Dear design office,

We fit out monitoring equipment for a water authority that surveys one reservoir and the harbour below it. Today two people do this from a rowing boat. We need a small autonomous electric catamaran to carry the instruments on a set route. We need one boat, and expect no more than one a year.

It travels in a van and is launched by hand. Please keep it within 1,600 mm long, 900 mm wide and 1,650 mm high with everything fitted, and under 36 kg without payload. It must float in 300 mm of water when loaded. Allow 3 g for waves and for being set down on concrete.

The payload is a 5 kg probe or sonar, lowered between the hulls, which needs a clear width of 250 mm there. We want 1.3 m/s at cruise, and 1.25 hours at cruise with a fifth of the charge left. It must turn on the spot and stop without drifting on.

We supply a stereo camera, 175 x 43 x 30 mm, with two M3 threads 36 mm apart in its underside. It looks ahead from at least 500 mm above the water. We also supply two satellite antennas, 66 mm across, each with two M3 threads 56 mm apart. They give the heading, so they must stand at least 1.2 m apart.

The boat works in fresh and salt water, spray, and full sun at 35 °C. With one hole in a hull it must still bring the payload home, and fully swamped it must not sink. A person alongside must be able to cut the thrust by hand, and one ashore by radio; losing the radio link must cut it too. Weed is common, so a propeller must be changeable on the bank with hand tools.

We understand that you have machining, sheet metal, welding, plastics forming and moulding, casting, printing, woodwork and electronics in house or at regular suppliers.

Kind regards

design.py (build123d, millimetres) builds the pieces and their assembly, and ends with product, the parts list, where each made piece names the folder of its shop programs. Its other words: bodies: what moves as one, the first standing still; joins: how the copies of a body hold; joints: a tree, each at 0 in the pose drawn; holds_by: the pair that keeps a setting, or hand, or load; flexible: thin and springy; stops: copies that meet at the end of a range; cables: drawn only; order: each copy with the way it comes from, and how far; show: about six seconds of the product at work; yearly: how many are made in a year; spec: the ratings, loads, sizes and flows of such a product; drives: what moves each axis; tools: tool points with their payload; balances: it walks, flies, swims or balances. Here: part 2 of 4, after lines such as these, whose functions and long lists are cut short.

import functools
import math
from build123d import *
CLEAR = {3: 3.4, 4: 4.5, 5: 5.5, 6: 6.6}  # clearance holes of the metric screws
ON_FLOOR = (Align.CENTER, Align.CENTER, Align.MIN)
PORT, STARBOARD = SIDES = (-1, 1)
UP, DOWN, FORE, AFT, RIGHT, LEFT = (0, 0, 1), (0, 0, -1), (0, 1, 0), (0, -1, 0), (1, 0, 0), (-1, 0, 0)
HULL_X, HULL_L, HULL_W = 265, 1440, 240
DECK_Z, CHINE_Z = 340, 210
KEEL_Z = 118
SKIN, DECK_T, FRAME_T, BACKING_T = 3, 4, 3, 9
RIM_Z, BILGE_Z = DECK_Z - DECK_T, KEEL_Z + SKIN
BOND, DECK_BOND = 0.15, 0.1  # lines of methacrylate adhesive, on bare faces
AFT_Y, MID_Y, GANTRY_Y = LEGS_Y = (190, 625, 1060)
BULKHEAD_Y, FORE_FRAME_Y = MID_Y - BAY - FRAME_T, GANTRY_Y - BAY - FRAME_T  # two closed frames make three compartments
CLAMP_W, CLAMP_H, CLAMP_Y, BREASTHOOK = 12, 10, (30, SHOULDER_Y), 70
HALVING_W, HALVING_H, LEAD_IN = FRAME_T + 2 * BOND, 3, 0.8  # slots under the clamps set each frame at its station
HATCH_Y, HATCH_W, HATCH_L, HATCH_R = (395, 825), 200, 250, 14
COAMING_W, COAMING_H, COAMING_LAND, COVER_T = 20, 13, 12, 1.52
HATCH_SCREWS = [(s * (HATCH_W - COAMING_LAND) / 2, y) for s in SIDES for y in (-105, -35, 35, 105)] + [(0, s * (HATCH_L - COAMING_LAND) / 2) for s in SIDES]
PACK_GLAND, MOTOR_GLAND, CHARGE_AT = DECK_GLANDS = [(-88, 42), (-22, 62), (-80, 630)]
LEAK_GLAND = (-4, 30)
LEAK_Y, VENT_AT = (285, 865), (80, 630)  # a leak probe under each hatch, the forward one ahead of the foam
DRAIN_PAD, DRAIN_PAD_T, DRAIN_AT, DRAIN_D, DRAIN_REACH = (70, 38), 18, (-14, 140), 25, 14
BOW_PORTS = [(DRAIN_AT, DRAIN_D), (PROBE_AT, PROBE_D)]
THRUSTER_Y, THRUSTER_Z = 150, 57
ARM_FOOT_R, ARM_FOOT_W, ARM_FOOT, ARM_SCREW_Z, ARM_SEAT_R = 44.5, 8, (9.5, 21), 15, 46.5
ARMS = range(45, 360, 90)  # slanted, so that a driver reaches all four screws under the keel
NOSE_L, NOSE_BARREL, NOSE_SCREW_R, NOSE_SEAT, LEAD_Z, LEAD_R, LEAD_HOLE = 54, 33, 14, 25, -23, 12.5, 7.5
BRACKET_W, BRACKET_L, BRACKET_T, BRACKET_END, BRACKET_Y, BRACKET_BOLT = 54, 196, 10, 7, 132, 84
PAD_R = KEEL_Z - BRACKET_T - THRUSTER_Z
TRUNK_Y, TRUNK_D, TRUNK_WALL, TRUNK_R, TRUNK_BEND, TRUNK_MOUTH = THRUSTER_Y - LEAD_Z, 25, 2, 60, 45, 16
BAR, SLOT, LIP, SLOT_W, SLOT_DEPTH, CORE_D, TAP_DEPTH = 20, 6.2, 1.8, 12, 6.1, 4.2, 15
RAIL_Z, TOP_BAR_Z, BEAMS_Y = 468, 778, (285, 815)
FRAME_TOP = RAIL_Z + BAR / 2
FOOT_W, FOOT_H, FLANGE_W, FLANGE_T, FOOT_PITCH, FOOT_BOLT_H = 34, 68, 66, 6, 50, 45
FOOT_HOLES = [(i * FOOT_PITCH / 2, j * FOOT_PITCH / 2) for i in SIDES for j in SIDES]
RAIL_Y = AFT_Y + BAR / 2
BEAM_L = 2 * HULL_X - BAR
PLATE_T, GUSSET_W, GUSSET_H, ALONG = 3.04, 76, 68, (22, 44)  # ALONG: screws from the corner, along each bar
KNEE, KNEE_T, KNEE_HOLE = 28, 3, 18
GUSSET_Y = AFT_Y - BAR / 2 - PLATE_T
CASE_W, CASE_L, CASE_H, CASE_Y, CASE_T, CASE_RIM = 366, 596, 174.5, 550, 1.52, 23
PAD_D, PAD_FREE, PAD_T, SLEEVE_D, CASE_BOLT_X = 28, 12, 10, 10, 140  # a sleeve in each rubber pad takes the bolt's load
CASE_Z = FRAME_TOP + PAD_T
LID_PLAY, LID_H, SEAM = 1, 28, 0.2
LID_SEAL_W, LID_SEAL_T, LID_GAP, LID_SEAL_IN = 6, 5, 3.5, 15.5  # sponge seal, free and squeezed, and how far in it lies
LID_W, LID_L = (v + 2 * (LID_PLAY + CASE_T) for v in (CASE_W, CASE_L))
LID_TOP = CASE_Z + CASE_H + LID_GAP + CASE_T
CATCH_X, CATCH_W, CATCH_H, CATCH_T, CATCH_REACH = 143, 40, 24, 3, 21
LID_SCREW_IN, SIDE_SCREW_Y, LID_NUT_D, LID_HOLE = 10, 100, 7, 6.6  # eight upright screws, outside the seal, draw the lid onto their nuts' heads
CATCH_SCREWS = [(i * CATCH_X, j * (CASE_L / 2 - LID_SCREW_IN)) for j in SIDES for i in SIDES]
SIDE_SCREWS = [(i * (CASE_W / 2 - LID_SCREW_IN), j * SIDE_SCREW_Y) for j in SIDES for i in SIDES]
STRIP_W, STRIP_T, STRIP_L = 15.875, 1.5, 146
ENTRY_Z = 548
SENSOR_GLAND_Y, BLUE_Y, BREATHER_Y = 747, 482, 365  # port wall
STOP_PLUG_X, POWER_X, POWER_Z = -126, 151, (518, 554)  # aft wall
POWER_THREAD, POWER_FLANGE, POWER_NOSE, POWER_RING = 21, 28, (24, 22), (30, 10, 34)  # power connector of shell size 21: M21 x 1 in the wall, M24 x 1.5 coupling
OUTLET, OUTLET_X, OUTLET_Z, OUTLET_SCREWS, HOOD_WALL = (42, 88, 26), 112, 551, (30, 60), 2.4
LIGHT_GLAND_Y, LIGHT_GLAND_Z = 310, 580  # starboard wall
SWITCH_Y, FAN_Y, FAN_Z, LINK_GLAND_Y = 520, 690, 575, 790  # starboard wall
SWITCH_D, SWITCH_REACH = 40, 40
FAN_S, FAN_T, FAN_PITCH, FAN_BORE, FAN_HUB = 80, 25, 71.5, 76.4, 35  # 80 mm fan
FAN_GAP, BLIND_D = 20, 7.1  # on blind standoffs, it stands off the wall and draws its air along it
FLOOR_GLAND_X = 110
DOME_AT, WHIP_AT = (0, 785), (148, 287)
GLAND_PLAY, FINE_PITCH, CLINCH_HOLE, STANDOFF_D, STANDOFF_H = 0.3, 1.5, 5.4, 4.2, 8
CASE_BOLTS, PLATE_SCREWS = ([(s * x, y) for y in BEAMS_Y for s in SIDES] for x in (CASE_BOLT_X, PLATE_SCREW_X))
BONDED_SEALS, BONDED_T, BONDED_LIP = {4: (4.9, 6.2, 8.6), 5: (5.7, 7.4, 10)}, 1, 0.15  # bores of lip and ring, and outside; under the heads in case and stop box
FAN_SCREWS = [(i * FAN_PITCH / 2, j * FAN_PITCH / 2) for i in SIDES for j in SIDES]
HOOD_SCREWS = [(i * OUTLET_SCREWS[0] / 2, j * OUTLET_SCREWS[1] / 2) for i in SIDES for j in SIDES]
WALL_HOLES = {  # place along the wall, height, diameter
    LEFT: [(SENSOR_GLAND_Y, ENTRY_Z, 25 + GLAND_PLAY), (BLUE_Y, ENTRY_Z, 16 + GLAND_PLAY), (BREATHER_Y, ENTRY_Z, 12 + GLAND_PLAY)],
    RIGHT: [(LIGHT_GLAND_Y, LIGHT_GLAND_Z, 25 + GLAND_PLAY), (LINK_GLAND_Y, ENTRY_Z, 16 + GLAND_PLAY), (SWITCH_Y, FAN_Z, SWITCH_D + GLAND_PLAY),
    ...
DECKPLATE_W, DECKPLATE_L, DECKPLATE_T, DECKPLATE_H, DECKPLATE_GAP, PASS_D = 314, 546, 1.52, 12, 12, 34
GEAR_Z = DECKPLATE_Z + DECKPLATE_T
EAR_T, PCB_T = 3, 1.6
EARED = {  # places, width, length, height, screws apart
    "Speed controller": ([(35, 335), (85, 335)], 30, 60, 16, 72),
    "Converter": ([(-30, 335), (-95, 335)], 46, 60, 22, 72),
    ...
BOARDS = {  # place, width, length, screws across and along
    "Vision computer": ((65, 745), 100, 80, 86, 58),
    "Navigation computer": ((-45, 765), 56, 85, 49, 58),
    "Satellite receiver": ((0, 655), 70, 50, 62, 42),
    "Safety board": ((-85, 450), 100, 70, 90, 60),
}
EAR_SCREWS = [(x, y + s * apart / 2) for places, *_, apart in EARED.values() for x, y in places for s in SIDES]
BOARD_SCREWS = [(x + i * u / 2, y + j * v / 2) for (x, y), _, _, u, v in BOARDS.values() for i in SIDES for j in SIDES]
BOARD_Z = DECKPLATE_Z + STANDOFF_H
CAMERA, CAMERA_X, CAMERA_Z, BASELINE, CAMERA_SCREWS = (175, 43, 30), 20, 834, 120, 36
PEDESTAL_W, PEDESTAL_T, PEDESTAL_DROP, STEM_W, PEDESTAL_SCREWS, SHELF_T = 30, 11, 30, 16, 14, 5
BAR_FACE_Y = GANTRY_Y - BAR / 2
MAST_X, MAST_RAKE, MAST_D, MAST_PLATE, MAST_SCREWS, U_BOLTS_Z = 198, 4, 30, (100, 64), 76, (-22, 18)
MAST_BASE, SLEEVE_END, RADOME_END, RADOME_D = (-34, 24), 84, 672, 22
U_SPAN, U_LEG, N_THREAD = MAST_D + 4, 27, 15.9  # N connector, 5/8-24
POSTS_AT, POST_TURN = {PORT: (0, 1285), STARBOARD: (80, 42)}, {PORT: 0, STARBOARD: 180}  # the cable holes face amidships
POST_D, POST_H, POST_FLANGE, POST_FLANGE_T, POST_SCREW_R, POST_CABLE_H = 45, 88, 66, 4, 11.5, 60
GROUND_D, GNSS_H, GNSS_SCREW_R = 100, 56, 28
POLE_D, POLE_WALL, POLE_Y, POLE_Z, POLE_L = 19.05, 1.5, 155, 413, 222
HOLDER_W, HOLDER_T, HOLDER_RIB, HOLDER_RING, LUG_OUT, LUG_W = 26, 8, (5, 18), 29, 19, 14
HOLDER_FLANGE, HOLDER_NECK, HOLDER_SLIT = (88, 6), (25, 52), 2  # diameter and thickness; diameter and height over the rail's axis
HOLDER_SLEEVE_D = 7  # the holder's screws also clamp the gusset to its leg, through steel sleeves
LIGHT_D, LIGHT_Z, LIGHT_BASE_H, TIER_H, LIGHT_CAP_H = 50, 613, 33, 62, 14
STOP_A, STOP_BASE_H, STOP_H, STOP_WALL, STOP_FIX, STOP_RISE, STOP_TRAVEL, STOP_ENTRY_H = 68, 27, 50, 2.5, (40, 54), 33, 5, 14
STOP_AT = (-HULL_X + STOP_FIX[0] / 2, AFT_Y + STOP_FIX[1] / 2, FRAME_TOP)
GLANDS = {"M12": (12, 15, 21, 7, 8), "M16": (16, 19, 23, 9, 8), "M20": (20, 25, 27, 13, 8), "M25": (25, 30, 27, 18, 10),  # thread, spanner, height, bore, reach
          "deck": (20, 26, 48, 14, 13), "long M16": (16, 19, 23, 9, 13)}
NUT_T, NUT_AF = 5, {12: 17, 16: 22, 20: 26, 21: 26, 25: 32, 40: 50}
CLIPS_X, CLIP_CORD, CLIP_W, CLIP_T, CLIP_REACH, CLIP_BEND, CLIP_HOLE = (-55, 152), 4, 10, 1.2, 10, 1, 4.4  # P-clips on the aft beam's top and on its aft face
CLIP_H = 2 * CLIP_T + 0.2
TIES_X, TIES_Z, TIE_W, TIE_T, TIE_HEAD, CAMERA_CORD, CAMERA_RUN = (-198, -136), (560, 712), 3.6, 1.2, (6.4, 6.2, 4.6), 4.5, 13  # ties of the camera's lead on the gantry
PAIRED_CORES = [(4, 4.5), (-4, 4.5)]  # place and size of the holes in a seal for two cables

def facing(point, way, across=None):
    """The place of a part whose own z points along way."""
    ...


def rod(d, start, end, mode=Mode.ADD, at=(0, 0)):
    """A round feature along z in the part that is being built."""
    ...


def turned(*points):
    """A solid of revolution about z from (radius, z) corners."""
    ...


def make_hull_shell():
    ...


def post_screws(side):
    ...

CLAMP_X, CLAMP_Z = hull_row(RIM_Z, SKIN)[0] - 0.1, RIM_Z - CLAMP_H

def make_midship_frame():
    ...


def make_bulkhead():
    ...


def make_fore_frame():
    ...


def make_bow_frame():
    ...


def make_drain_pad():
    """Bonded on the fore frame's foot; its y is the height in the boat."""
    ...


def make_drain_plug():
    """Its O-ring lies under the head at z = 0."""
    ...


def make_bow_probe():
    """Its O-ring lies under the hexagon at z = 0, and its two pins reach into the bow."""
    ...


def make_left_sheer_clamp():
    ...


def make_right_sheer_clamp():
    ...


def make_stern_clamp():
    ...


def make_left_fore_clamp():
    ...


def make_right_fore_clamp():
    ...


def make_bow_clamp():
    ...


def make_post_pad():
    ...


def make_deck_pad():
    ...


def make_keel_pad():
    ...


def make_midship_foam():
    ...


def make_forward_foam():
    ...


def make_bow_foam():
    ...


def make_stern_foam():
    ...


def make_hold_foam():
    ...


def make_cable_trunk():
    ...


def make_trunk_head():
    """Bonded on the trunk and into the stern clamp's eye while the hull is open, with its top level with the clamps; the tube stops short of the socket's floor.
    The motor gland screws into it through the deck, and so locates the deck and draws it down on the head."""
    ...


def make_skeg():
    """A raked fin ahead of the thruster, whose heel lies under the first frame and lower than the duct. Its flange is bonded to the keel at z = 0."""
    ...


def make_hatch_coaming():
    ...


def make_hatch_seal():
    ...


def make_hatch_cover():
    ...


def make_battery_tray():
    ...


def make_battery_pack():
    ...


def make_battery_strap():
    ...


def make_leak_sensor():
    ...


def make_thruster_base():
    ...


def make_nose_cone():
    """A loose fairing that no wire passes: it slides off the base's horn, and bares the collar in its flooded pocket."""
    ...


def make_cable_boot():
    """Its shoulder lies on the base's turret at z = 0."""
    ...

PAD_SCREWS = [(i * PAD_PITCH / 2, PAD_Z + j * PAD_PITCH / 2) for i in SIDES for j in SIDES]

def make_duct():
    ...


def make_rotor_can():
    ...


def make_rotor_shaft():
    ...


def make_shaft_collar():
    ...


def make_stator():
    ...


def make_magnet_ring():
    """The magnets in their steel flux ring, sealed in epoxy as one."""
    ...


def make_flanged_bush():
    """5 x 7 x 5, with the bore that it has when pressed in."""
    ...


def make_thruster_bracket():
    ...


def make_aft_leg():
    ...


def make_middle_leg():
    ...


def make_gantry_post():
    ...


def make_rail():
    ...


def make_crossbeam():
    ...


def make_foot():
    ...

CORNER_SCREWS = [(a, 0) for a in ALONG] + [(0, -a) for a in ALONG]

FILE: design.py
def make_corner_bracket():
    with BuildPart() as knee:
        with BuildSketch(Plane.YZ):
            Polygon((0, 0), (KNEE, 0), (KNEE, KNEE_T), (KNEE_T, KNEE), (0, KNEE), align=None)
        extrude(amount=BAR / 2, both=True)
        with Locations((0, KNEE_T, KNEE_T)):
            Box(BAR - 4, KNEE, KNEE, align=(Align.CENTER, Align.MIN, Align.MIN), mode=Mode.SUBTRACT)
        with Locations(Location((0, KNEE_HOLE, KNEE_T)), facing((0, KNEE_T, KNEE_HOLE), FORE)):
            Hole(CLEAR[5] / 2, KNEE_T)
    return knee.part


# ---------------------------------------------------------------- case


def channel(width, height, t, rim=0):
    """The section of a sheet bent to a U at an inside radius of one thickness, with rims turned in."""
    with BuildSketch(mode=Mode.PRIVATE) as section:
        for inset, mode in ((0, Mode.ADD), (t, Mode.SUBTRACT)):
            top = height - inset if rim else 2 * height + 4 * t
            with Locations((0, (inset + top) / 2)):
                RectangleRounded(width - 2 * inset, top - inset, 2 * t - inset, mode=mode)
        with Locations((0, height - 2 * t if rim else height)):
            Rectangle(width - 2 * rim if rim else 2 * width, 3 * height, align=(Align.CENTER, Align.MIN), mode=Mode.SUBTRACT)
    return section.sketch


def pierce_sheet(width, length, floor_holes, wall_holes):
    """Holes in the sheet part that is being built. wall_holes: for each outward direction, (place, height, diameter)."""
    for x, y, d in floor_holes:
        rod(d, 0, CASE_T, Mode.SUBTRACT, (x, y))
    for way, holes in wall_holes.items():
        for u, z, d in holes:
            point = (way[0] * width / 2, u, z) if way[0] else (u, way[1] * length / 2, z)
            with Locations(facing(point, way)):
                Cylinder(d / 2, 2 * CASE_T, mode=Mode.SUBTRACT)


def make_pan(width, length, height, floor_holes, wall_holes):
    """A shallow open box of one sheet."""
    t, bend = CASE_T, 2 * CASE_T
    across, along = channel(width, height, t), channel(length, height, t)
    with BuildPart() as pan:
        extrude(Plane.YZ * along, amount=width / 2 - bend, both=True)
        extrude(Plane.XZ * across, amount=length / 2 - bend, both=True)
        for s in SIDES:  # above the corner reliefs the walls reach out to meet
            with Locations((s * (width - t) / 2, 0, bend + 1)):
                Box(t, length - 2 * (t + SEAM), height - bend - 1, align=ON_FLOOR)
            with Locations((0, s * (length - t) / 2, bend + 1)):
                Box(width - 2 * (t + SEAM), t, height - bend - 1, align=ON_FLOOR)
        pierce_sheet(width, length, floor_holes, wall_holes)
    return pan.part


TUB_HOLES = ([*((x, y - CASE_Y, CLEAR[5]) for x, y in CASE_BOLTS), *((x, y - CASE_Y, BLIND_D) for x, y in PLATE_SCREWS),
              *((s * FLOOR_GLAND_X, MID_Y - CASE_Y, 20 + GLAND_PLAY) for s in SIDES)],
             {way: [(u - CASE_Y, z - CASE_Z, d) for u, z, d in WALL_HOLES[way]] for way in (LEFT, RIGHT)})
END_W, END_H = CASE_W - 2 * (CASE_T + BOND), CASE_H - CASE_T - BOND  # a line of adhesive lies round each end wall
END_Z = CASE_Z + CASE_H - END_H / 2
ENDS = {way: (END_W, END_H, CASE_RIM, [(way[1] * u, z - END_Z, d) for u, z, d in WALL_HOLES[way]], {FORE: [(s * CATCH_X, LID_SCREW_IN, LID_NUT_D) for s in SIDES]})
        for way in (AFT, FORE)}
LID = (LID_W, LID_L, LID_H,  # folded open side up, and turned over about y
       [*((-x, y - CASE_Y, d + GLAND_PLAY) for (x, y), d in ((DOME_AT, 16), (WHIP_AT, 12))), *((x, y, LID_HOLE) for x, y in CATCH_SCREWS + SIDE_SCREWS)], {})


def make_case_tub():
    """The floor and both long walls, with rims that carry the lid's seal."""
    section = channel(CASE_W, CASE_H, CASE_T, CASE_RIM)
    with BuildPart() as tub:
        extrude(Plane.XZ * section, amount=CASE_L / 2, both=True)
        with Locations(*[(0, s * CASE_L / 2, CASE_H - 2 * CASE_T) for s in SIDES]):  # the rims stop short of the end walls' flanges
            Box(CASE_W, 2 * (CASE_RIM + SEAM), 2 * CASE_T, align=ON_FLOOR, mode=Mode.SUBTRACT)
        pierce_sheet(CASE_W, CASE_L, *TUB_HOLES)
        for point in SIDE_SCREWS:
            rod(LID_NUT_D, CASE_H - CASE_T, CASE_H, Mode.SUBTRACT, point)
    return tub.part


def make_aft_wall():
    return make_pan(*ENDS[AFT])


def make_fore_wall():
    return make_pan(*ENDS[FORE])


def make_case_lid():
    return make_pan(*LID)


def make_lid_seal():
    w, length = CASE_W - 2 * LID_SEAL_IN, CASE_L - 2 * LID_SEAL_IN
    with BuildPart() as seal:
        with BuildSketch():
            RectangleRounded(w, length, 4)
            RectangleRounded(w - 2 * LID_SEAL_W, length - 2 * LID_SEAL_W, 2, mode=Mode.SUBTRACT)
        extrude(amount=LID_SEAL_T)
    return seal.part


def make_lid_catch():
    """Wraps the lid's edge and spreads its screw's pull. The origin is where the screw passes the lid, and the skirt lies at -y."""
    skirt = -LID_SCREW_IN - LID_PLAY - CASE_T
    with BuildPart() as catch:
        with BuildSketch(Plane.YZ) as side:
            Polygon((skirt - CATCH_T, CATCH_T), (skirt - CATCH_T, -CATCH_H), (skirt, -CATCH_H), (skirt, 0), (skirt + CATCH_REACH, 0), (skirt + CATCH_REACH, CATCH_T), align=None)
            fillet(side.vertices().group_by(Axis.X)[0].sort_by(Axis.Y)[-1], 4)
        extrude(amount=CATCH_W / 2, both=True)
        rod(LID_HOLE, 0, CATCH_T, Mode.SUBTRACT)
    return catch.part


def make_corner_strip():
    """An angle that covers the seam between tub and end wall; its outer corner is the z axis."""
    with BuildPart() as strip:
        with BuildSketch():
            Polygon((0, 0), (STRIP_W, 0), (STRIP_W, STRIP_T), (STRIP_T, STRIP_T), (STRIP_T, STRIP_W), (0, STRIP_W), align=None)
        extrude(amount=STRIP_L)
    return strip.part


def make_case_pad():
    with BuildPart() as pad:
        rod(PAD_D, 0, PAD_FREE)
        rod(SLEEVE_D + 0.5, 0, PAD_FREE, Mode.SUBTRACT)
    return pad.part


def make_outlet_hood():
    """Keeps spray off the membrane vent behind it. It is open to the wall at z = 0 and downward at -y."""
    w, h, out = OUTLET
    with BuildPart() as hood:
        Box(w, h, out, align=ON_FLOOR)
        fillet(hood.edges().filter_by(Axis.Z).group_by(Axis.Y)[-1], 5)
        chamfer(hood.faces().sort_by(Axis.Z)[-1].edges().filter_by(lambda e: e.center().Y > 1 - h / 2), 1.2)
        with BuildSketch(), Locations((0, -2 * HOOD_WALL)):
            RectangleRounded(w - 2 * HOOD_WALL, h + 2 * HOOD_WALL, 5 - HOOD_WALL)
        extrude(amount=out - HOOD_WALL, mode=Mode.SUBTRACT)
        with Locations((0, -h / 2 + 3, 0)), GridLocations(8, 0, int(w / 8) - 1, 1):  # bars that keep fingers out
            Box(HOOD_WALL, 6, out - 1, align=ON_FLOOR)
        with Locations((0, -h / 2 + 3, 0)):  # a sill ties their ends to the sides
            Box(w, 6, 2 * HOOD_WALL, align=ON_FLOOR)
        for point in HOOD_SCREWS:
            rod(9, 0, out - 1.5, at=point)
            rod(4, 0, 8, Mode.SUBTRACT, point)  # M3 heat-set inserts
    return hood.part


DECKPLATE_HOLES = [(x, y - CASE_Y, d) for points, d in ((PLATE_SCREWS, CLEAR[4]), (CASE_BOLTS, CLEAR[6]), (EAR_SCREWS, CLINCH_HOLE), (BOARD_SCREWS, STANDOFF_D),
                                                       ([(s * FLOOR_GLAND_X, MID_Y) for s in SIDES], PASS_D)) for x, y in points]


def make_equipment_plate():
    """The top face is z = 0, and both long edges are folded down. A key reaches the case bolts through it."""
    section = channel(DECKPLATE_W, DECKPLATE_H, DECKPLATE_T)
    with BuildPart() as plate:
        extrude(Plane(origin=(0, 0, 0), x_dir=RIGHT, z_dir=FORE) * section, amount=DECKPLATE_L / 2, both=True)
        for x, y, d in DECKPLATE_HOLES:
            rod(d, -DECKPLATE_T, 0, Mode.SUBTRACT, (x, y))
    return plate.part


# ---------------------------------------------------------------- electronics


def eared(name):
    """The foot of a potted unit, with a screw hole at each end."""
    _, w, _, _, apart = EARED[name]
    with BuildPart(mode=Mode.PRIVATE) as foot:
        with BuildSketch():
            RectangleRounded(w, apart + 12, 4)
            with GridLocations(0, apart, 1, 2):
                Circle(CLEAR[4] / 2, mode=Mode.SUBTRACT)
        extrude(amount=EAR_T)
    return foot.part


def make_finned(name):
    _, w, length, h, _ = EARED[name]
    with BuildPart() as unit:
        add(eared(name))
        Box(w, length, h, align=ON_FLOOR)
        with Locations((0, 0, h - 5)), GridLocations(5, 0, int(w / 5) - 1, 1):
            Box(2.5, length, 5, align=ON_FLOOR, mode=Mode.SUBTRACT)
    return unit.part


STUD_H, STUD_X = 10, 10  # contactors and main switch have two poles, one for each side's circuit


def make_contactor():
    _, w, length, h, _ = EARED["Contactor"]
    with BuildPart() as unit:
        add(eared("Contactor"))
        with BuildSketch():
            RectangleRounded(w, length, 6)
        extrude(amount=h)
        fillet(unit.edges().group_by(Axis.Z)[-1], 2)
        with Locations((0, 0, h)):
            with PolarLocations(0, 2, angular_range=180):
                Box(2, w - 10, STUD_H + 2, align=ON_FLOOR)
            with GridLocations(2 * STUD_X, 2 * STUD_X, 2, 2):
                Cylinder(5, 4, align=ON_FLOOR)
                Cylinder(2.5, STUD_H, align=ON_FLOOR)
    return unit.part


def make_power_module():
    _, w, length, h, _ = EARED["Power module"]
    with BuildPart() as unit:
        add(eared("Power module"))
        Box(w, length, h, align=ON_FLOOR)
        for s in SIDES:
            rod(5, h, h + STUD_H, at=(0, s * STUD_X))
    return unit.part


FUSE_WAYS, BUS_STUDS = (-40, -24, -8, 8, 24, 40), (-24, -8, 8, 24)


def make_fuse_block():
    _, w, length, h, _ = EARED["Fuse block"]
    with BuildPart() as unit:
        add(eared("Fuse block"))
        Box(w, length, h - STUD_H, align=ON_FLOOR)
        for y in FUSE_WAYS:
            with Locations((0, y, 0)):
                Box(19, 6, h + 6, align=ON_FLOOR)  # blade fuse
            for s in SIDES:
                rod(5, EAR_T, h, at=(s * 18, y))
    return unit.part


def make_bus_bar():
    _, w, length, h, _ = EARED["Bus bar"]
    with BuildPart() as unit:
        add(eared("Bus bar"))
        Box(w - 4, length, h, align=ON_FLOOR)
        for y in BUS_STUDS:
            rod(5, h, h + STUD_H, at=(0, y))
    return unit.part


def make_board(name, parts=()):
    """A circuit board with its four M3 holes; parts: (x, y, width, length, height) of what stands on it."""
    _, w, length, u, v = BOARDS[name]
    with BuildPart() as board:
        with BuildSketch():
            RectangleRounded(w, length, 3)
            with GridLocations(u, v, 2, 2):
                Circle(1.6, mode=Mode.SUBTRACT)
        extrude(amount=PCB_T)
        for x, y, *size in parts:
            with Locations((x, y, PCB_T)):
                Box(*size, align=ON_FLOOR)
    return board.part


def make_safety_board():
    return make_board("Safety board")


def make_vision_computer():
    fins = [(0, 10 + y, 60, 1.6, 26) for y in range(-18, 19, 4)]
    return make_board("Vision computer", [(0, 10, 68, 44, 10), *fins, *((x, -31, 15, 18, 15) for x in (-27, -9, 9, 27))])


def make_navigation_computer():
    return make_board("Navigation computer", [(0, 8, 16, 16, 9), (0, -12, 12, 14, 1.5), (-10, -33, 16, 19, 14), (10, -33, 14, 19, 16), (24, 0, 5, 46, 8)])


def make_satellite_receiver():
    return make_board("Satellite receiver", [(-12, 0, 17, 22, 3), (12, 0, 17, 22, 3), (-30, 0, 9, 7, 9), (30, 0, 9, 7, 9), (0, -21, 14, 6, 5)])


def make_cased(w, length, h, sockets):
    """A cased unit with a row of sockets in its top."""
    with BuildPart() as unit:
        Box(w, length, h, align=ON_FLOOR)
        fillet(unit.edges().filter_by(Axis.Z), 4)
        chamfer(unit.edges().group_by(Axis.Z)[-1], 1)
        with Locations((0, 0, h)), GridLocations(0, (length - 10) / sockets, 1, sockets):
            Box(w / 3, 8, 2, mode=Mode.SUBTRACT)
    return unit.part


AUTOPILOT, RECEIVER, NETWORK = (44, 84, 14, 5), (26, 46, 12, 3), (56, 90, 24, 5)


def make_main_switch():
    """The flange lies on the wall at z = 0, and the threaded body passes it."""
    with BuildPart() as switch:
        with BuildSketch():
            RectangleRounded(SWITCH_D + 12, SWITCH_D + 12, 6)
        extrude(amount=6)
        rod(SWITCH_D, -28, 0)
        rod(10.2, -4, 6, Mode.SUBTRACT)
        with Locations((0, 0, -SWITCH_REACH)), GridLocations(2 * STUD_X, 2 * STUD_X, 2, 2):
            Cylinder(2.5, SWITCH_REACH - 28, align=ON_FLOOR)
    return switch.part


def make_main_switch_knob():
    with BuildPart() as knob:
        rod(10, -4, 6)
        rod(SWITCH_D - 4, 6, 11)
        with BuildSketch(Plane.XY.offset(11)):
            SlotOverall(SWITCH_D + 4, 9)
        extrude(amount=12)
    return knob.part


def make_fan_frame():
    with BuildPart() as frame:
        with BuildSketch(Plane.XY, Plane.XY.offset(FAN_T - 4)):
            RectangleRounded(FAN_S, FAN_S, 3.5)
        extrude(amount=4)
        rod(FAN_S - 0.4, 0, FAN_T)
        rod(FAN_BORE, 0, FAN_T, Mode.SUBTRACT)
        rod(FAN_HUB, 0, 3)
        with PolarLocations(0, 2, angular_range=180):
            Box(FAN_BORE + 1, 4, 3, align=ON_FLOOR)
        for point in FAN_SCREWS:  # closed corners
            rod(8, 0, FAN_T, at=point)
            with Locations(Pos(0.88 * point[0], 0.88 * point[1]) * Rot(0, 0, math.degrees(math.atan2(point[1], point[0])))):
                Box(11, 2, FAN_T, align=ON_FLOOR)
            rod(4.3, 0, FAN_T, Mode.SUBTRACT, point)
    return frame.part


def make_fan_rotor():
    with BuildPart() as blade:
        with BuildSketch(Plane((FAN_HUB / 2 - 3, 0, 14), (0, 0.5, 0.87), RIGHT)):
            SlotOverall(20, 1.2)
        extrude(amount=22)
    with BuildPart() as rotor:
        rod(FAN_HUB, 3.4, FAN_T - 0.5)
        with PolarLocations(0, 7):
            add(blade.part)
    return rotor.part


# ---------------------------------------------------------------- camera, antennas, light and stop button


def make_camera():
    w, deep, h = CAMERA
    with BuildPart() as camera:
        with BuildSketch(Plane.XZ), Locations((0, h / 2)):
            RectangleRounded(w, h, 9)
        extrude(amount=deep / 2, both=True)
        fillet(camera.faces().sort_by(Axis.Y)[0].edges(), 4)
        with BuildSketch(Plane.XZ.offset(-deep / 2)), Locations((0, h / 2)):  # front glass
            RectangleRounded(w - 6, h - 6, 6)
        extrude(amount=1, mode=Mode.SUBTRACT)
        with Locations(*[facing((s * BASELINE / 2, deep / 2, h / 2), FORE) for s in SIDES]):  # lenses
            CounterBoreHole(5, 9, 2.5, 5)
        for s in SIDES:
            rod(3, 0, 6.5, Mode.SUBTRACT, (s * CAMERA_SCREWS / 2, 0))
    return camera.part


def make_camera_pedestal():
    """The origin lies on the top bar's aft face, at its slot."""
    top = CAMERA_Z - TOP_BAR_Z
    with BuildPart() as pedestal:
        with BuildSketch(Plane.XZ) as side:
            Polygon((-STEM_W / 2, top), (-STEM_W / 2, 14), (-PEDESTAL_W / 2, 8), (-PEDESTAL_W / 2, -18), (-10, -PEDESTAL_DROP), (10, -PEDESTAL_DROP),
                    (PEDESTAL_W / 2, -18), (PEDESTAL_W / 2, 8), (STEM_W / 2, 14), (STEM_W / 2, top), align=None)
            fillet([v for v in side.vertices() if v.Y < top - 1], 4)
        extrude(amount=PEDESTAL_T)
        with Locations((0, 0, -BAR / 2 - 0.2)):  # lip under the bar
            Box(PEDESTAL_W - 4, 8, 5, align=(Align.CENTER, Align.MIN, Align.MAX))
        with BuildSketch(Plane.XY.offset(top)), Locations((0, -PEDESTAL_T / 2)):
            RectangleRounded(CAMERA_SCREWS + 12, 20, 4)
            with GridLocations(CAMERA_SCREWS, 0, 2, 1):
                Circle(CLEAR[3] / 2, mode=Mode.SUBTRACT)
        extrude(amount=-SHELF_T)
        with Locations(*[facing((s * PEDESTAL_SCREWS / 2, -PEDESTAL_T, 0), AFT) for s in SIDES]):
            Hole(CLEAR[5] / 2, PEDESTAL_T)
    return pedestal.part


def make_antenna_plate():
    """y runs up the antenna; the two slot screws stand level, so that the antenna is raked."""
    with BuildPart() as plate:
        with BuildSketch():
            with Locations((0, sum(U_BOLTS_Z) / 2)):
                RectangleRounded(*MAST_PLATE, 4)
            with PolarLocations(MAST_SCREWS / 2, 2, MAST_RAKE):
                Circle(CLEAR[5] / 2, mode=Mode.SUBTRACT)
            with Locations(*[(s * U_SPAN / 2, z) for s in SIDES for z in U_BOLTS_Z]):
                Circle(CLEAR[4] / 2, mode=Mode.SUBTRACT)
        extrude(amount=PLATE_T)
    return plate.part


def make_u_bolt():
    """The bow lies round the origin, and the legs point to -z."""
    with BuildPart() as bolt:
        with BuildSketch(), Locations((U_SPAN / 2, 0)):
            Circle(2)
        revolve(axis=Axis((0, 0, 0), AFT), revolution_arc=180)
        for s in SIDES:
            rod(4, -U_LEG, 0, at=(s * U_SPAN / 2, 0))
    return bolt.part


def make_antenna_base():
    with BuildPart() as base:
        rod(MAST_D, *MAST_BASE)
        chamfer(base.edges().filter_by(GeomType.CIRCLE), 1.5)
        rod(N_THREAD, MAST_BASE[0] - 14, MAST_BASE[0])
    return base.part


def make_antenna_sleeve():
    with BuildPart() as sleeve:
        rod(RADOME_D + 3, MAST_BASE[1], SLEEVE_END)
        chamfer(sleeve.edges().group_by(Axis.Z)[-1], 1)
    return sleeve.part


def make_antenna_radome():
    with BuildPart() as radome:
        rod(RADOME_D, SLEEVE_END, RADOME_END)
        rod(RADOME_D - 3, SLEEVE_END, RADOME_END, Mode.SUBTRACT)
    return radome.part


def make_antenna_cap():
    with BuildPart() as cap:
        rod(RADOME_D + 2, RADOME_END, RADOME_END + 12)
        fillet(cap.edges().group_by(Axis.Z)[-1], 4)
    return cap.part


RADIO_L = 170


def make_network_radio():
    """Hangs from z = 0 by its N plug."""
    with BuildPart() as radio:
        add(turned((0, 0), (10.5, 0), (10.5, -17), (17, -20), (22, -26), (22, 36 - RADIO_L), (19, 34 - RADIO_L), (19, 14 - RADIO_L), (9, 8 - RADIO_L), (9, -RADIO_L), (0, -RADIO_L)))
        rod(N_THREAD, -12, 0, Mode.SUBTRACT)
    return radio.part


def make_antenna_post():
    with BuildPart() as post:
        rod(POST_D, 0, POST_H)
        rod(POST_FLANGE, POST_H - POST_FLANGE_T, POST_H)
        rod(POST_D - 6, FLANGE_T, POST_H, Mode.SUBTRACT)
        with Locations(facing((0, -POST_D / 2, POST_CABLE_H), AFT)):
            Hole(4.9, 5)  # cable
        with Locations(facing((0, -POST_D / 2, FLANGE_T + 2), AFT)):
            Hole(2.5, 5)  # drain
        with PolarLocations(POST_SCREW_R, 3, 90):
            Cylinder(CLEAR[6] / 2, FLANGE_T, align=ON_FLOOR, mode=Mode.SUBTRACT)
        for s in SIDES:
            rod(CLEAR[3], POST_H - POST_FLANGE_T, POST_H, Mode.SUBTRACT, (s * GNSS_SCREW_R, 0))
    return post.part


def make_ground_plane():
    with BuildPart() as plane:
        with BuildSketch():
            Circle(GROUND_D / 2)
            Circle(10, mode=Mode.SUBTRACT)
            with GridLocations(2 * GNSS_SCREW_R, 0, 2, 1):
                Circle(CLEAR[3] / 2, mode=Mode.SUBTRACT)
        extrude(amount=CASE_T)
    return plane.part


def make_satellite_antenna():
    r = POST_FLANGE / 2
    with BuildPart() as antenna:
        with BuildSketch(Plane.XZ):
            with BuildLine():
                Polyline((0, GNSS_H), (0, -14), (7, -14), (7, 0), (r, 0), (r, 12))
                Bezier((r, 12), (r - 2, 28), (10, GNSS_H), (0, GNSS_H))
            make_face()
        revolve(axis=Axis.Z)
        for s in SIDES:
            rod(3, 0, 6.5, Mode.SUBTRACT, (s * GNSS_SCREW_R, 0))
    return antenna.part


def make_dome_antenna():
    with BuildPart() as dome:
        with BuildSketch(Plane.XZ):
            with BuildLine():
                Polyline((0, 30), (0, -12), (8, -12), (8, 0), (59, 0), (59, 5))
                Bezier((59, 5), (52, 24), (40, 30), (0, 30))
            make_face()
        revolve(axis=Axis.Z)
    return dome.part


def make_whip_antenna():
    with BuildPart() as whip:
        add(turned((0, -9), (6, -9), (6, 0), (8, 0), (8, 3), (3, 6), (1.5, 12), (1.5, 44), (5, 47), (5, 55), (0, 56)))
    return whip.part


def make_light_pole():
    with BuildPart() as pole:
        rod(POLE_D, 0, POLE_L)
        rod(POLE_D - 2 * POLE_WALL, 0, POLE_L, Mode.SUBTRACT)
    return pole.part


def make_pole_holder():
    """The origin lies on the pole's axis, at the rail's height."""
    back, low, high = GUSSET_Y - POLE_Y, POLE_Z - RAIL_Z - 3, BAR / 2
    with BuildPart() as holder:
        with Locations((0, back, low)):
            Box(HOLDER_W, HOLDER_T, high - low, align=(Align.CENTER, Align.MAX, Align.MIN))
            with GridLocations(HOLDER_W - HOLDER_RIB[0], 0, 2, 1):  # ribs
                Box(*HOLDER_RIB, high - low, align=(Align.CENTER, Align.MAX, Align.MIN))
        with BuildSketch(Plane.XY.offset(low)):  # cup
            Circle(HOLDER_RING / 2 - 2)
            Rectangle(HOLDER_W, back, align=(Align.CENTER, Align.MIN))
        extrude(amount=7)
        with BuildSketch(Plane.XY.offset(-high)):  # slit collar
            Circle(HOLDER_RING / 2)
            Rectangle(HOLDER_W, back, align=(Align.CENTER, Align.MIN))
            Rectangle(LUG_W, LUG_OUT + 6, align=(Align.CENTER, Align.MAX))
            Rectangle(HOLDER_SLIT, LUG_OUT + 6, align=(Align.CENTER, Align.MAX), mode=Mode.SUBTRACT)
        extrude(amount=2 * high)
        with Locations((0, back, high)):  # the flange stands on the collar's back only, and leaves its jaws free
            Box(HOLDER_W, back - POLE_D / 2 - 2, HOLDER_SLIT, align=(Align.CENTER, Align.MAX, Align.MIN))
        rod(HOLDER_FLANGE[0], high + HOLDER_SLIT, high + HOLDER_SLIT + HOLDER_FLANGE[1])
        rod(HOLDER_NECK[0], high + HOLDER_SLIT, HOLDER_NECK[1])
        rod(POLE_D + 0.15, POLE_Z - RAIL_Z, high, Mode.SUBTRACT)
        rod(POLE_D + 0.4, high + HOLDER_SLIT, HOLDER_NECK[1], Mode.SUBTRACT)
        chamfer(holder.faces().sort_by(Axis.Z)[-1].edges(), LEAD_IN)
        rod(12, low, high, Mode.SUBTRACT)
        with Locations(facing((0, -LUG_OUT, 0), RIGHT)):
            Cylinder(CLEAR[4] / 2, LUG_W, mode=Mode.SUBTRACT)
        with Locations(*[facing((0, back, -a), FORE) for a in ALONG]):
            Hole(HOLDER_SLEEVE_D / 2 + BOND, HOLDER_T)
    return holder.part


LIGHT_SOCKET, LIGHT_NECK, LIGHT_SET_Z, LIGHT_ROD = POLE_Z + POLE_L - LIGHT_Z, 30, 8, 3 * TIER_H + 8


def make_light_base():
    with BuildPart() as base:
        add(turned((0, 0), (LIGHT_NECK / 2, 0), (LIGHT_NECK / 2, 16), (LIGHT_D / 2, 25), (LIGHT_D / 2, LIGHT_BASE_H), (0, LIGHT_BASE_H)))
        rod(POLE_D + 0.1, 0, LIGHT_SOCKET, Mode.SUBTRACT)
        rod(4, LIGHT_SOCKET, LIGHT_BASE_H, Mode.SUBTRACT)
        with Locations(facing((LIGHT_NECK / 2, 0, LIGHT_SET_Z), RIGHT)):
            Hole(2, LIGHT_NECK / 2)
    return base.part


def make_light_tier():
    with BuildPart() as tier:
        rod(LIGHT_D, 0, TIER_H)
        chamfer(tier.edges().filter_by(GeomType.CIRCLE), 0.8)
        rod(LIGHT_D - 5, 2, TIER_H, Mode.SUBTRACT)
        rod(16, 2, TIER_H)  # column of LEDs
        rod(CLEAR[4], 0, TIER_H, Mode.SUBTRACT)
    return tier.part


def make_light_cap():
    with BuildPart() as cap:
        rod(LIGHT_D, 0, LIGHT_CAP_H)
        fillet(cap.edges().group_by(Axis.Z)[-1], 3)
        rod(4, -LIGHT_ROD, 0)  # the centre screw draws the tiers onto the base
    return cap.part


def make_stop_base():
    with BuildPart() as base:
        with BuildSketch():
            RectangleRounded(STOP_A, STOP_A, 5)
        extrude(amount=STOP_BASE_H)
        offset(amount=-STOP_WALL, openings=base.faces().sort_by(Axis.Z)[-1])
        with Locations(*[(s * STOP_FIX[0] / 2, -s * STOP_FIX[1] / 2) for s in SIDES]):  # two of its four knock-outs are opened
            Cylinder(CLEAR[4] / 2, 2 * STOP_WALL, mode=Mode.SUBTRACT)
        with Locations(facing((STOP_A / 2, 0, STOP_ENTRY_H), RIGHT)):
            Hole((12 + GLAND_PLAY) / 2, STOP_WALL)
    return base.part


def make_stop_lid():
    with BuildPart() as lid:
        with BuildSketch(Plane.XY.offset(STOP_BASE_H)):
            RectangleRounded(STOP_A, STOP_A, 5)
        extrude(amount=STOP_H - STOP_BASE_H)
        offset(amount=-STOP_WALL, openings=lid.faces().sort_by(Axis.Z)[0])
        fillet(lid.edges().group_by(Axis.Z)[-1], 2)
        rod(22, STOP_H - 12, STOP_H)
        with Locations((0, 0, 12)):  # contact block
            Box(20, 34, STOP_H - 24, align=ON_FLOOR)
        rod(18.2, STOP_H - 10, STOP_H, Mode.SUBTRACT)
        with Locations((0, 0, STOP_H)), GridLocations(STOP_A - 13, STOP_A - 13, 2, 2):  # sunk lid screws
            Hole(3, 1.5)
    return lid.part


def make_stop_head():
    low, top = STOP_H + STOP_TRAVEL, STOP_H + STOP_RISE
    with BuildPart() as head:
        add(turned((0, STOP_H - 4), (9, STOP_H - 4), (9, low), (15, low), (16, top - 13), (20, top - 11), (20, top), (0, top)))
        fillet(head.edges().group_by(Axis.Z)[-1], 3)
    return head.part


# ---------------------------------------------------------------- glands, plugs and fasteners


def hexagon(af, start, end):
    """A spanner hexagon in the part that is being built."""
    extrude(Plane.XY.offset(start) * Face(Wire.make_polygon([Vector(af / math.sqrt(3), 0).rotate(Axis.Z, a) for a in range(0, 360, 60)])), amount=end - start)


def make_gland(size, cores=()):
    """The sealing face is z = 0, and the thread points to -z. cores: the holes of a seal for two cables."""
    d, af, h, bore, reach = GLANDS[size]
    with BuildPart() as gland:
        rod(af - 2, 0.3 * h, h)
        fillet(gland.edges().group_by(Axis.Z)[-1], 0.18 * af)
        rod(d, -reach, 0.4 * h)
        hexagon(af, 0, 0.27 * h)
        hexagon(af, 0.42 * h, 0.7 * h)
        rod(bore, -reach, 0.7 * h if cores else h, Mode.SUBTRACT)
        for x, hole in cores:
            rod(hole, 0.7 * h, h, Mode.SUBTRACT, (x, 0))
    return gland.part


def make_charge_socket():
    """A deck socket with its sealing cap screwed on."""
    d, af, _, _, reach = GLANDS["deck"]
    with BuildPart() as socket:
        add(turned((0, -reach), (d / 2, -reach), (d / 2, 0), (12, 0), (12, 26), (15, 27), (15, 40), (11, 43), (11, 56), (8, 58), (0, 58)))
        hexagon(af, 0, 20)
    return socket.part

def make_locknut(d):
    with BuildPart() as nut:
        hexagon(NUT_AF[d], 0, NUT_T)
        rod(d, 0, NUT_T, Mode.SUBTRACT)
    return nut.part


VENT_REACH = 12


def make_breather():
    with BuildPart() as vent:
        rod(22, 0, 7)
        fillet(vent.edges().group_by(Axis.Z)[-1], 2.5)
        rod(12, -VENT_REACH, 0)
    return vent.part


SOCKET_NOSE, SOCKET_IN = 14, 12
STOP_SPOUT = facing((0, 0, 46), (-1, -1, 0), UP)  # the stop plug's cable leaves sideways
PLUGS = {"sensor": (21, 70), "stop": (17, 56), "power": (25, 78)}  # diameter, reach from the wall


def make_socket(flange, panel=16, nose=(12, SOCKET_NOSE)):
    with BuildPart() as socket:
        rod(flange, 0, 5)
        chamfer(socket.edges().group_by(Axis.Z)[-1], 1)
        rod(panel, -SOCKET_IN, 0)
        rod(nose[0], 5, nose[1])
    return socket.part


def make_plug(kind):
    d, reach = PLUGS[kind]
    r = d / 2
    with BuildPart() as plug:
        add(turned((0, 6), (r, 6), (r, 22), (r - 2, 22), (r - 2, 25), (r - 0.5, 26), (r - 0.5, reach - 20), (r - 2.5, reach - 18), (r - 2.5, reach - 15), (r - 1, reach - 15),
                   (r - 1, reach - 5), (r - 4, reach), (0, reach)))
        rod(12, 6, SOCKET_NOSE, Mode.SUBTRACT)
        if kind == "stop":
            with Locations(STOP_SPOUT):
                Cylinder(4, 15, align=ON_FLOOR)
    return plug.part


def make_power_plug():
    """Its shell unscrews and its cores lie in screw terminals, so that it comes off the cable, whose end then passes gland, trunk and keel."""
    (d, reach), (ring, start, end) = PLUGS["power"], POWER_RING
    with BuildPart() as plug:
        rod(ring, start, end)
        chamfer(plug.edges().filter_by(GeomType.CIRCLE), 1)
        with Locations((0, 0, start + 4)), PolarLocations(ring / 2, 12):  # grip
            Box(1.6, 2.5, end - start, align=ON_FLOOR, mode=Mode.SUBTRACT)
        r = d / 2
        add(turned((0, end), (r, end), (r, reach - 20), (r - 2.5, reach - 18), (r - 2.5, reach - 15), (r - 1, reach - 15), (r - 1, reach - 5), (r - 4, reach), (0, reach)))
        rod(POWER_NOSE[0], start, POWER_NOSE[1], Mode.SUBTRACT)
    return plug.part


HEADS = {"ISO7380": {3: (5.7, 1.65), 4: (7.6, 2.2), 5: (9.5, 2.75)}, "ISO4762": {3: (5.5, 3), 4: (7, 4), 5: (8.5, 5), 6: (10, 6)}, "ISO10642": {3: (6.72, 1.86), 6: (13.44, 3.72)}}
KEYS = {"ISO7380": {3: 2, 4: 2.5, 5: 3}, "ISO4762": {3: 2.5, 4: 3, 5: 4, 6: 5}, "ISO10642": {3: 2, 6: 4}}


@functools.cache
def make_screw(kind, d, length):
    (dk, k), top = HEADS[kind][d], 0 if kind == "ISO10642" else HEADS[kind][d][1]
    with BuildPart() as screw:
        with BuildSketch(Plane.XZ):
            with BuildLine():
                Polyline((0, top), (0, -length), (0.38 * d, -length), (d / 2, 0.12 * d - length), (d / 2, top - k), (dk / 2, 0))
                if kind == "ISO7380":
                    Line((dk / 2, 0), (dk / 2, 0.15 * k))
                    ThreePointArc((dk / 2, 0.15 * k), (0.37 * dk, 0.68 * k), (0.2 * dk, k))
                    Line((0.2 * dk, k), (0, k))
                elif kind == "ISO4762":
                    Polyline((dk / 2, 0), (dk / 2, 0.9 * k), (0.45 * dk, k), (0, k))
                else:
                    Line((dk / 2, 0), (0, 0))
            make_face()
        revolve(axis=Axis.Z)
        with BuildSketch(Plane.XY.offset(top)):
            RegularPolygon(KEYS[kind][d] / 2, 6, major_radius=False)
        extrude(amount=-0.55 * k, mode=Mode.SUBTRACT)
    return screw.part


def make_tapping_screw():
    with BuildPart() as screw:
        add(turned((0, -9.5), (0.3, -9.5), (1.45, -7.2), (1.45, 0), (2.75, 0), (2.75, 1.4), (1.8, 2.4), (0, 2.4)))
        with Locations((0, 0, 2.4)), PolarLocations(0, 2, angular_range=180):
            Box(2.8, 0.7, 2.4, mode=Mode.SUBTRACT)
    return screw.part


def make_set_screw(d, length):
    with BuildPart() as screw:
        add(turned((0, 0), (d / 2, 0), (d / 2, 0.12 * d - length), (0.38 * d, -length), (0, -length)))
        with BuildSketch():
            RegularPolygon(d / 4, 6, major_radius=False)
        extrude(amount=-0.4 * length, mode=Mode.SUBTRACT)
    return screw.part


def make_nyloc(d):
    af, hex_h, h = {4: (7, 3.2, 5), 5: (8, 4.7, 6.2)}[d]
    with BuildPart() as nut:
        hexagon(af, 0, hex_h)
        add(turned((0, hex_h), (0.47 * af, hex_h), (0.4 * af, h), (0, h)))
        rod(d, 0, h, Mode.SUBTRACT)
    return nut.part


def make_ring(bore, outside, start, end):
    """Washers, spacers, standoffs and inserts."""
    with BuildPart() as ring:
        rod(outside, start, end)
        rod(bore, start, end, Mode.SUBTRACT)
    return ring.part


def make_clinch_nut():
    with BuildPart() as nut:
        add(turned((2, -0.9), (CLINCH_HOLE / 2, -0.9), (CLINCH_HOLE / 2, 0), (3.95, 0), (3.95, 2), (2, 2)))
    return nut.part


def make_lid_nut():
    """A rivet nut with a closed end, whose tall head is the lid's stop. It is drawn before its neck is folded"""
    r = LID_NUT_D / 2
    with BuildPart() as nut:
        add(turned((0, -16), (r - 0.4, -16), (r, -15.6), (r, 0), (5, 0), (5, LID_GAP), (2.8, LID_GAP), (2.8, -5), (2.5, -5), (2.5, -14.5), (0, -14.5)))
    return nut.part


def make_blind_standoff(height, depth):
    """Its closed end lies flush with the case's outside at z = 0."""
    length = CASE_T + height
    with BuildPart() as standoff:
        rod(BLIND_D, 0, length)
        rod(4, length - depth, length, Mode.SUBTRACT)
    return standoff.part


def make_seal_ring(d):
    return make_ring(*BONDED_SEALS[d][1:], 0, BONDED_T)


def make_seal_lip(d):
    """The rubber of a bonded seal. It stands proud of its ring on both sides, and is squeezed until steel bears."""
    r, w = BONDED_SEALS[d][0] / 2, BONDED_SEALS[d][1] / 2
    low = [(r, 0.3 * BONDED_T), (r + 0.25 * (w - r), -BONDED_LIP), ((r + w) / 2, -BONDED_LIP), (w, 0)]
    with BuildPart() as lip:
        add(turned(*low, *[(u, BONDED_T - v) for u, v in reversed(low)]))
    return lip.part


def make_cable_clip():
    """A nylon P-clip, drawn closed. The cable runs along y over x = 0, and the screw stands at +x."""
    r, b = CLIP_CORD / 2 + CLIP_T / 2, CLIP_BEND + CLIP_T / 2  # to the middle of the band: the loop, the upper leg's bend
    loop_z, leg_z, end = r + CLIP_T / 2, CLIP_H - CLIP_T / 2, CLIP_REACH + CLIP_W / 2
    fall = math.asin((loop_z - leg_z - b) / (r + b))
    bend_x, deg = (r + b) * math.cos(fall), math.degrees(fall)
    with BuildPart() as band:
        with BuildLine(Plane.XZ) as path:
            Line((end, CLIP_T / 2), (0, CLIP_T / 2))
            CenterArc((0, loop_z), r, -90, -270 - deg)
            CenterArc((bend_x, leg_z + b), b, 180 - deg, 90 + deg)
            Line((bend_x, leg_z), (end, leg_z))
        with BuildSketch(Plane(origin=(end, 0, CLIP_T / 2), x_dir=FORE, z_dir=LEFT)):
            Rectangle(CLIP_W, CLIP_T)
        sweep(path=path.line)
        rod(CLIP_HOLE, 0, CLIP_H, Mode.SUBTRACT, (CLIP_REACH, 0))
        fillet(band.edges().filter_by(Axis.Z).group_by(Axis.X)[-1], 0.4 * CLIP_W)
    return band.part


def make_cable_tie():
    """Drawn closed round a bar that runs along z, and a lead on its -y side."""
    inside = [(CAMERA_CORD / 3, -CAMERA_RUN - CAMERA_CORD / 2), (BAR / 2, -BAR / 2), (BAR / 2, BAR / 2)]
    with BuildPart() as tie:
        with BuildSketch():
            loop = Polygon(*inside, *[(-u, v) for u, v in reversed(inside)], align=None, mode=Mode.PRIVATE)
            add(offset(loop, TIE_T, mode=Mode.PRIVATE))
            add(loop, mode=Mode.SUBTRACT)
        extrude(amount=TIE_W / 2, both=True)
        with Locations(facing((0, BAR / 2, 0), FORE)):
            Box(*TIE_HEAD, align=ON_FLOOR)
    return tie.part


def make_tee_nut():
    """A round-base nut with a closed end, bedded in adhesive, so that no water follows its bolt."""
    with BuildPart() as nut:
        add(turned((3, -7.7), (3.85, -7.7), (3.85, 0), (9.5, 0), (9.5, 1.3), (4, 1.3), (4, 6), (0, 6), (0, 5), (3, 5)))
    return nut.part


def make_grommet():
    """Its groove takes the equipment plate, whose underside is z = 0."""
    r, t = PASS_D / 2, DECKPLATE_T
    with BuildPart() as grommet:
        add(turned((r - 3, -2), (r + 2, -2), (r + 2, 0), (r, 0), (r, t), (r + 2, t), (r + 2, t + 2), (r - 3, t + 2)))
    return grommet.part


def make_slot_nut(d):
    """Hammer nut for slot 6. z = 0 is the profile's face, and the slot runs along x."""
    with BuildPart() as nut:
        with BuildSketch(Plane.YZ):
            half = [(2.9, 1.3 - LIP), (2.9, -LIP), (5, -LIP), (5, -LIP - 2.1), (4, -LIP - 3.1)]
            Polygon(*half, *[(-u, v) for u, v in reversed(half)], align=None)
        extrude(amount=2.9, both=True)
        rod(d, -SLOT_DEPTH, 0, Mode.SUBTRACT)
    return nut.part


# ---------------------------------------------------------------- places


def each_hull(*places):
    """The same places in the port hull, then in the starboard one."""
    return [Pos(s * HULL_X, 0, 0) * place for s in SIDES for place in places]


def each_thruster(*places):
    return each_hull(*[facing((0, THRUSTER_Y, THRUSTER_Z), AFT) * place for place in places])


def on_wall(way, place, z, out=0):
    """A place on the outside of one of the case's walls."""
    x, y = (way[0] * (CASE_W / 2 + out), place) if way[0] else (place, CASE_Y + way[1] * (CASE_L / 2 + out))
    return facing((x, y, z), way, (-way[1], way[0], 0))


def behind(place, wall):
    """The far side of a wall, facing away from it."""
    return place * Pos(0, 0, -wall) * Rot(180, 0, 0)


def lifted(places, by):
    return [place * Pos(0, 0, by) for place in places]


def both_sides(span, x=0, z=0):
    """The places of a strip along the port and the starboard side of each hull."""
    return each_hull(facing((-x, span[0], z), FORE, LEFT), facing((x, span[1], z), AFT))


def frames_at(*stations):
    return each_hull(*[facing((0, y + FRAME_T, 0), AFT) for y in stations])


TURNED_OVER = Rot(180, 0, 0)
HATCHES = each_hull(*[Pos(0, y, DECK_Z) for y in HATCH_Y])
HATCH_FIXINGS = [place * Pos(x, y, COAMING_H) for place in HATCHES for x, y in HATCH_SCREWS]
FEET = each_hull(*[Pos(0, y, DECK_Z) for y in LEGS_Y])
FOOT_FIXINGS = [place * Pos(u, v, 0) for place in FEET for u, v in FOOT_HOLES]
KEEL_FIXINGS = each_hull(*[Pos(0, BRACKET_Y + s * BRACKET_BOLT, KEEL_Z) for s in SIDES])
NUTTED_ENTRIES = each_hull(*[Pos(x, y, DECK_Z) for x, y in (PACK_GLAND, CHARGE_AT)])
PACK_ENTRIES, MOTOR_ENTRIES, CHARGE_PORTS, HULL_VENTS = (each_hull(Pos(*at, DECK_Z)) for at in (*DECK_GLANDS, VENT_AT))
LEAK_ENTRIES = each_hull(Pos(*LEAK_GLAND, DECK_Z))
DRAINS, PROBES = (each_hull(facing((x, FORE_FRAME_Y - DRAIN_PAD_T, z), AFT)) for (x, z), _ in BOW_PORTS)
SHEER_CLAMPS = both_sides(CLAMP_Y, CLAMP_X, RIM_Z)
TRUNKS = each_hull(Pos(0, TRUNK_Y, BILGE_Z) * Rot(0, 0, math.degrees(math.atan2(MOTOR_GLAND[1] - TRUNK_Y, MOTOR_GLAND[0]))))
POSTS = [Pos(s * HULL_X + POSTS_AT[s][0], POSTS_AT[s][1], DECK_Z) * Rot(0, 0, POST_TURN[s]) for s in SIDES]
POST_FIXINGS = [Pos(s * HULL_X + x, y, DECK_Z) for s in SIDES for x, y in post_screws(s)]
DUCT_FIXINGS = each_thruster(*[Rot(0, 0, a) * facing((ARM_SEAT_R, 0, ARM_SCREW_Z), RIGHT) for a in ARMS])
PAD_FIXINGS = each_thruster(*[facing((x, PAD_R, z), FORE) for x, z in PAD_SCREWS])
NOSE_FIXINGS = each_thruster(*[Pos(s * NOSE_SCREW_R, 0, 0) * TURNED_OVER for s in SIDES])
COLLAR_TURN = Rot(0, 0, -90)  # the set screw points down, away from the horn

# A screw in a bar's tapped core has its head in the next bar's slot, and is tightened through a key hole.
BEAMS = [(AFT_Y, RAIL_Z), *((y, RAIL_Z) for y in BEAMS_Y), (GANTRY_Y, TOP_BAR_Z)]
BEAM_ENDS = [facing((s * BEAM_L / 2, y, z), (s, 0, 0)) for y, z in BEAMS for s in SIDES]
RAIL_ENDS = each_hull(facing((0, RAIL_Y, RAIL_Z), AFT), facing((0, BAR_FACE_Y, RAIL_Z), FORE), Pos(0, MID_Y, FRAME_TOP - BAR))
LEG_FIXINGS = {s: [place * facing((s * FOOT_W / 2, 0, FOOT_BOLT_H), (s, 0, 0)) for place in FEET] for s in SIDES}
GUSSET_SLOTS = [facing((s * (HULL_X - u), AFT_Y - BAR / 2, RAIL_Z + v), AFT, UP if v else RIGHT) for s in SIDES for u, v in CORNER_SCREWS]
CORNER_SLOTS = [facing((s * (HULL_X - u), GANTRY_Y + BAR / 2, TOP_BAR_Z + v), FORE, UP if v else RIGHT) for s in SIDES for u, v in CORNER_SCREWS]
KNEE_RAIL_SLOTS = each_hull(*[facing((0, BAR_FACE_Y - KNEE_HOLE, RAIL_Z + j * BAR / 2), (0, 0, j), FORE) for j in (1, -1)])
KNEE_POST_SLOTS = each_hull(*[facing((0, BAR_FACE_Y, RAIL_Z + j * (BAR / 2 + KNEE_HOLE)), AFT, UP) for j in (1, -1)])
CASE_SLOTS = [facing((x, y, FRAME_TOP), UP, RIGHT) for x, y in CASE_BOLTS]
PEDESTAL_SLOTS = [facing((CAMERA_X + s * PEDESTAL_SCREWS / 2, BAR_FACE_Y, TOP_BAR_Z), AFT, RIGHT) for s in SIDES]
MAST_SLOTS = [facing((MAST_X + s * MAST_SCREWS / 2, BAR_FACE_Y, TOP_BAR_Z), AFT, RIGHT) for s in SIDES]
STOP_SLOTS = [facing((STOP_AT[0] + s * STOP_FIX[0] / 2, STOP_AT[1] - s * STOP_FIX[1] / 2, FRAME_TOP), UP, way) for s, way in zip(SIDES, (FORE, RIGHT))]
CLIP_SLOTS = [facing((CLIPS_X[0], AFT_Y, FRAME_TOP), UP, RIGHT), facing((CLIPS_X[1], AFT_Y - BAR / 2, RAIL_Z), AFT, RIGHT)]
CLIPS = [CLIP_SLOTS[0], CLIP_SLOTS[1] * Rot(0, 0, 90)]
TIES = [*(facing((x, GANTRY_Y, TOP_BAR_Z), RIGHT) for x in TIES_X), *(facing((-HULL_X, GANTRY_Y, z), UP, FORE) for z in TIES_Z)]

MAST_PLATE_AT = Pos(MAST_X, BAR_FACE_Y, TOP_BAR_Z) * Rot(0, MAST_RAKE, 0) * Rot(90, 0, 0)
MAST = MAST_PLATE_AT * Pos(0, 0, PLATE_T + MAST_D / 2) * Rot(-90, 0, 0)
RADIO = MAST * Pos(0, 0, MAST_BASE[0] - 2)
LIGHT = Pos(HULL_X, POLE_Y, LIGHT_Z)
HOLDER = Pos(HULL_X, POLE_Y, RAIL_Z)
STOP = Pos(*STOP_AT)
STOP_ENTRY = STOP * facing((STOP_A / 2, 0, STOP_ENTRY_H), RIGHT)
CATCHES = [Pos(x, CASE_Y + y, LID_TOP) * Rot(0, 0, 0 if y < 0 else 180) for x, y in CATCH_SCREWS]
LID_SIDES = [Pos(x, CASE_Y + y, LID_TOP) for x, y in SIDE_SCREWS]
STRIP_CORNERS = [(-1, -1), (1, -1), (1, 1), (-1, 1)]
STRIPS = [Pos(i * (CASE_W / 2 + BOND + STRIP_T), CASE_Y + j * (CASE_L / 2 + BOND + STRIP_T), CASE_Z + 2 * CASE_T) * Rot(0, 0, 90 * k) for k, (i, j) in enumerate(STRIP_CORNERS)]
BIG_ENTRIES = [on_wall(LEFT, SENSOR_GLAND_Y, ENTRY_Z), on_wall(RIGHT, LIGHT_GLAND_Y, LIGHT_GLAND_Z)]
SMALL_ENTRIES = [on_wall(AFT, 0, ENTRY_Z), on_wall(RIGHT, LINK_GLAND_Y, ENTRY_Z)]
FLOOR_ENTRIES = [facing((s * FLOOR_GLAND_X, MID_Y, CASE_Z), DOWN) for s in SIDES]
SENSOR_SOCKET, STOP_SOCKET = on_wall(LEFT, BLUE_Y, ENTRY_Z), on_wall(AFT, STOP_PLUG_X, ENTRY_Z)
POWER_SOCKETS = [on_wall(AFT, POWER_X, z) for z in POWER_Z]
SWITCH = on_wall(RIGHT, SWITCH_Y, FAN_Z)
OUTLET_AT, FAN_WALL = on_wall(AFT, OUTLET_X, OUTLET_Z), on_wall(RIGHT, FAN_Y, FAN_Z)
BREATHERS = [on_wall(LEFT, BREATHER_Y, ENTRY_Z), OUTLET_AT]
FAN = FAN_WALL * Pos(0, 0, -CASE_T - FAN_GAP - FAN_T)
DOME, WHIP = Pos(*DOME_AT, LID_TOP), Pos(*WHIP_AT, LID_TOP)
NUT_TURN = Rot(0, 0, 30)


def gear(name):
    return [Pos(x, y, GEAR_Z) for x, y in EARED[name][0]]


def board(name):
    return Pos(*BOARDS[name][0], BOARD_Z)


if __name__ == "__main__":
    shell, midship_frame, fore_frame, bow_frame = make_hull_shell(), make_midship_frame(), make_fore_frame(), make_bow_frame()
    left_sheer, right_sheer, drain_pad, drain_plug, bow_probe = make_left_sheer_clamp(), make_right_sheer_clamp(), make_drain_pad(), make_drain_plug(), make_bow_probe()
    deck_pad, keel_pad, midship_foam, bow_foam, tee_nut = make_deck_pad(), make_keel_pad(), make_midship_foam(), make_bow_foam(), make_tee_nut()
    bow_clamp, post_pad, breather, boot, sleeve = make_bow_clamp(), make_post_pad(), make_breather(), make_cable_boot(), make_ring(5.3, SLEEVE_D, 0, PAD_T)
    stern_clamp, left_clamp, right_clamp = make_stern_clamp(), make_left_fore_clamp(), make_right_fore_clamp()
    bulkhead, stern_foam, hold_foam, forward_foam = make_bulkhead(), make_stern_foam(), make_hold_foam(), make_forward_foam()
    trunk, trunk_head, skeg, paired_gland = make_cable_trunk(), make_trunk_head(), make_skeg(), make_gland("M25", PAIRED_CORES)
    strip, lid_nut, fan_standoff, power_module = make_corner_strip(), make_lid_nut(), make_blind_standoff(FAN_GAP, 12), make_power_module()
    coaming, hatch_seal, cover = make_hatch_coaming(), make_hatch_seal(), make_hatch_cover()
    tray, pack, strap, leak_sensor, charge_socket = make_battery_tray(), make_battery_pack(), make_battery_strap(), make_leak_sensor(), make_charge_socket()
    base, nose, duct, can, shaft, collar = make_thruster_base(), make_nose_cone(), make_duct(), make_rotor_can(), make_rotor_shaft(), make_shaft_collar()
    stator, magnets, bush, bracket = make_stator(), make_magnet_ring(), make_flanged_bush(), make_thruster_bracket()
    foot, aft_leg, middle_leg, post, rail, beam = make_foot(), make_aft_leg(), make_middle_leg(), make_gantry_post(), make_rail(), make_crossbeam()
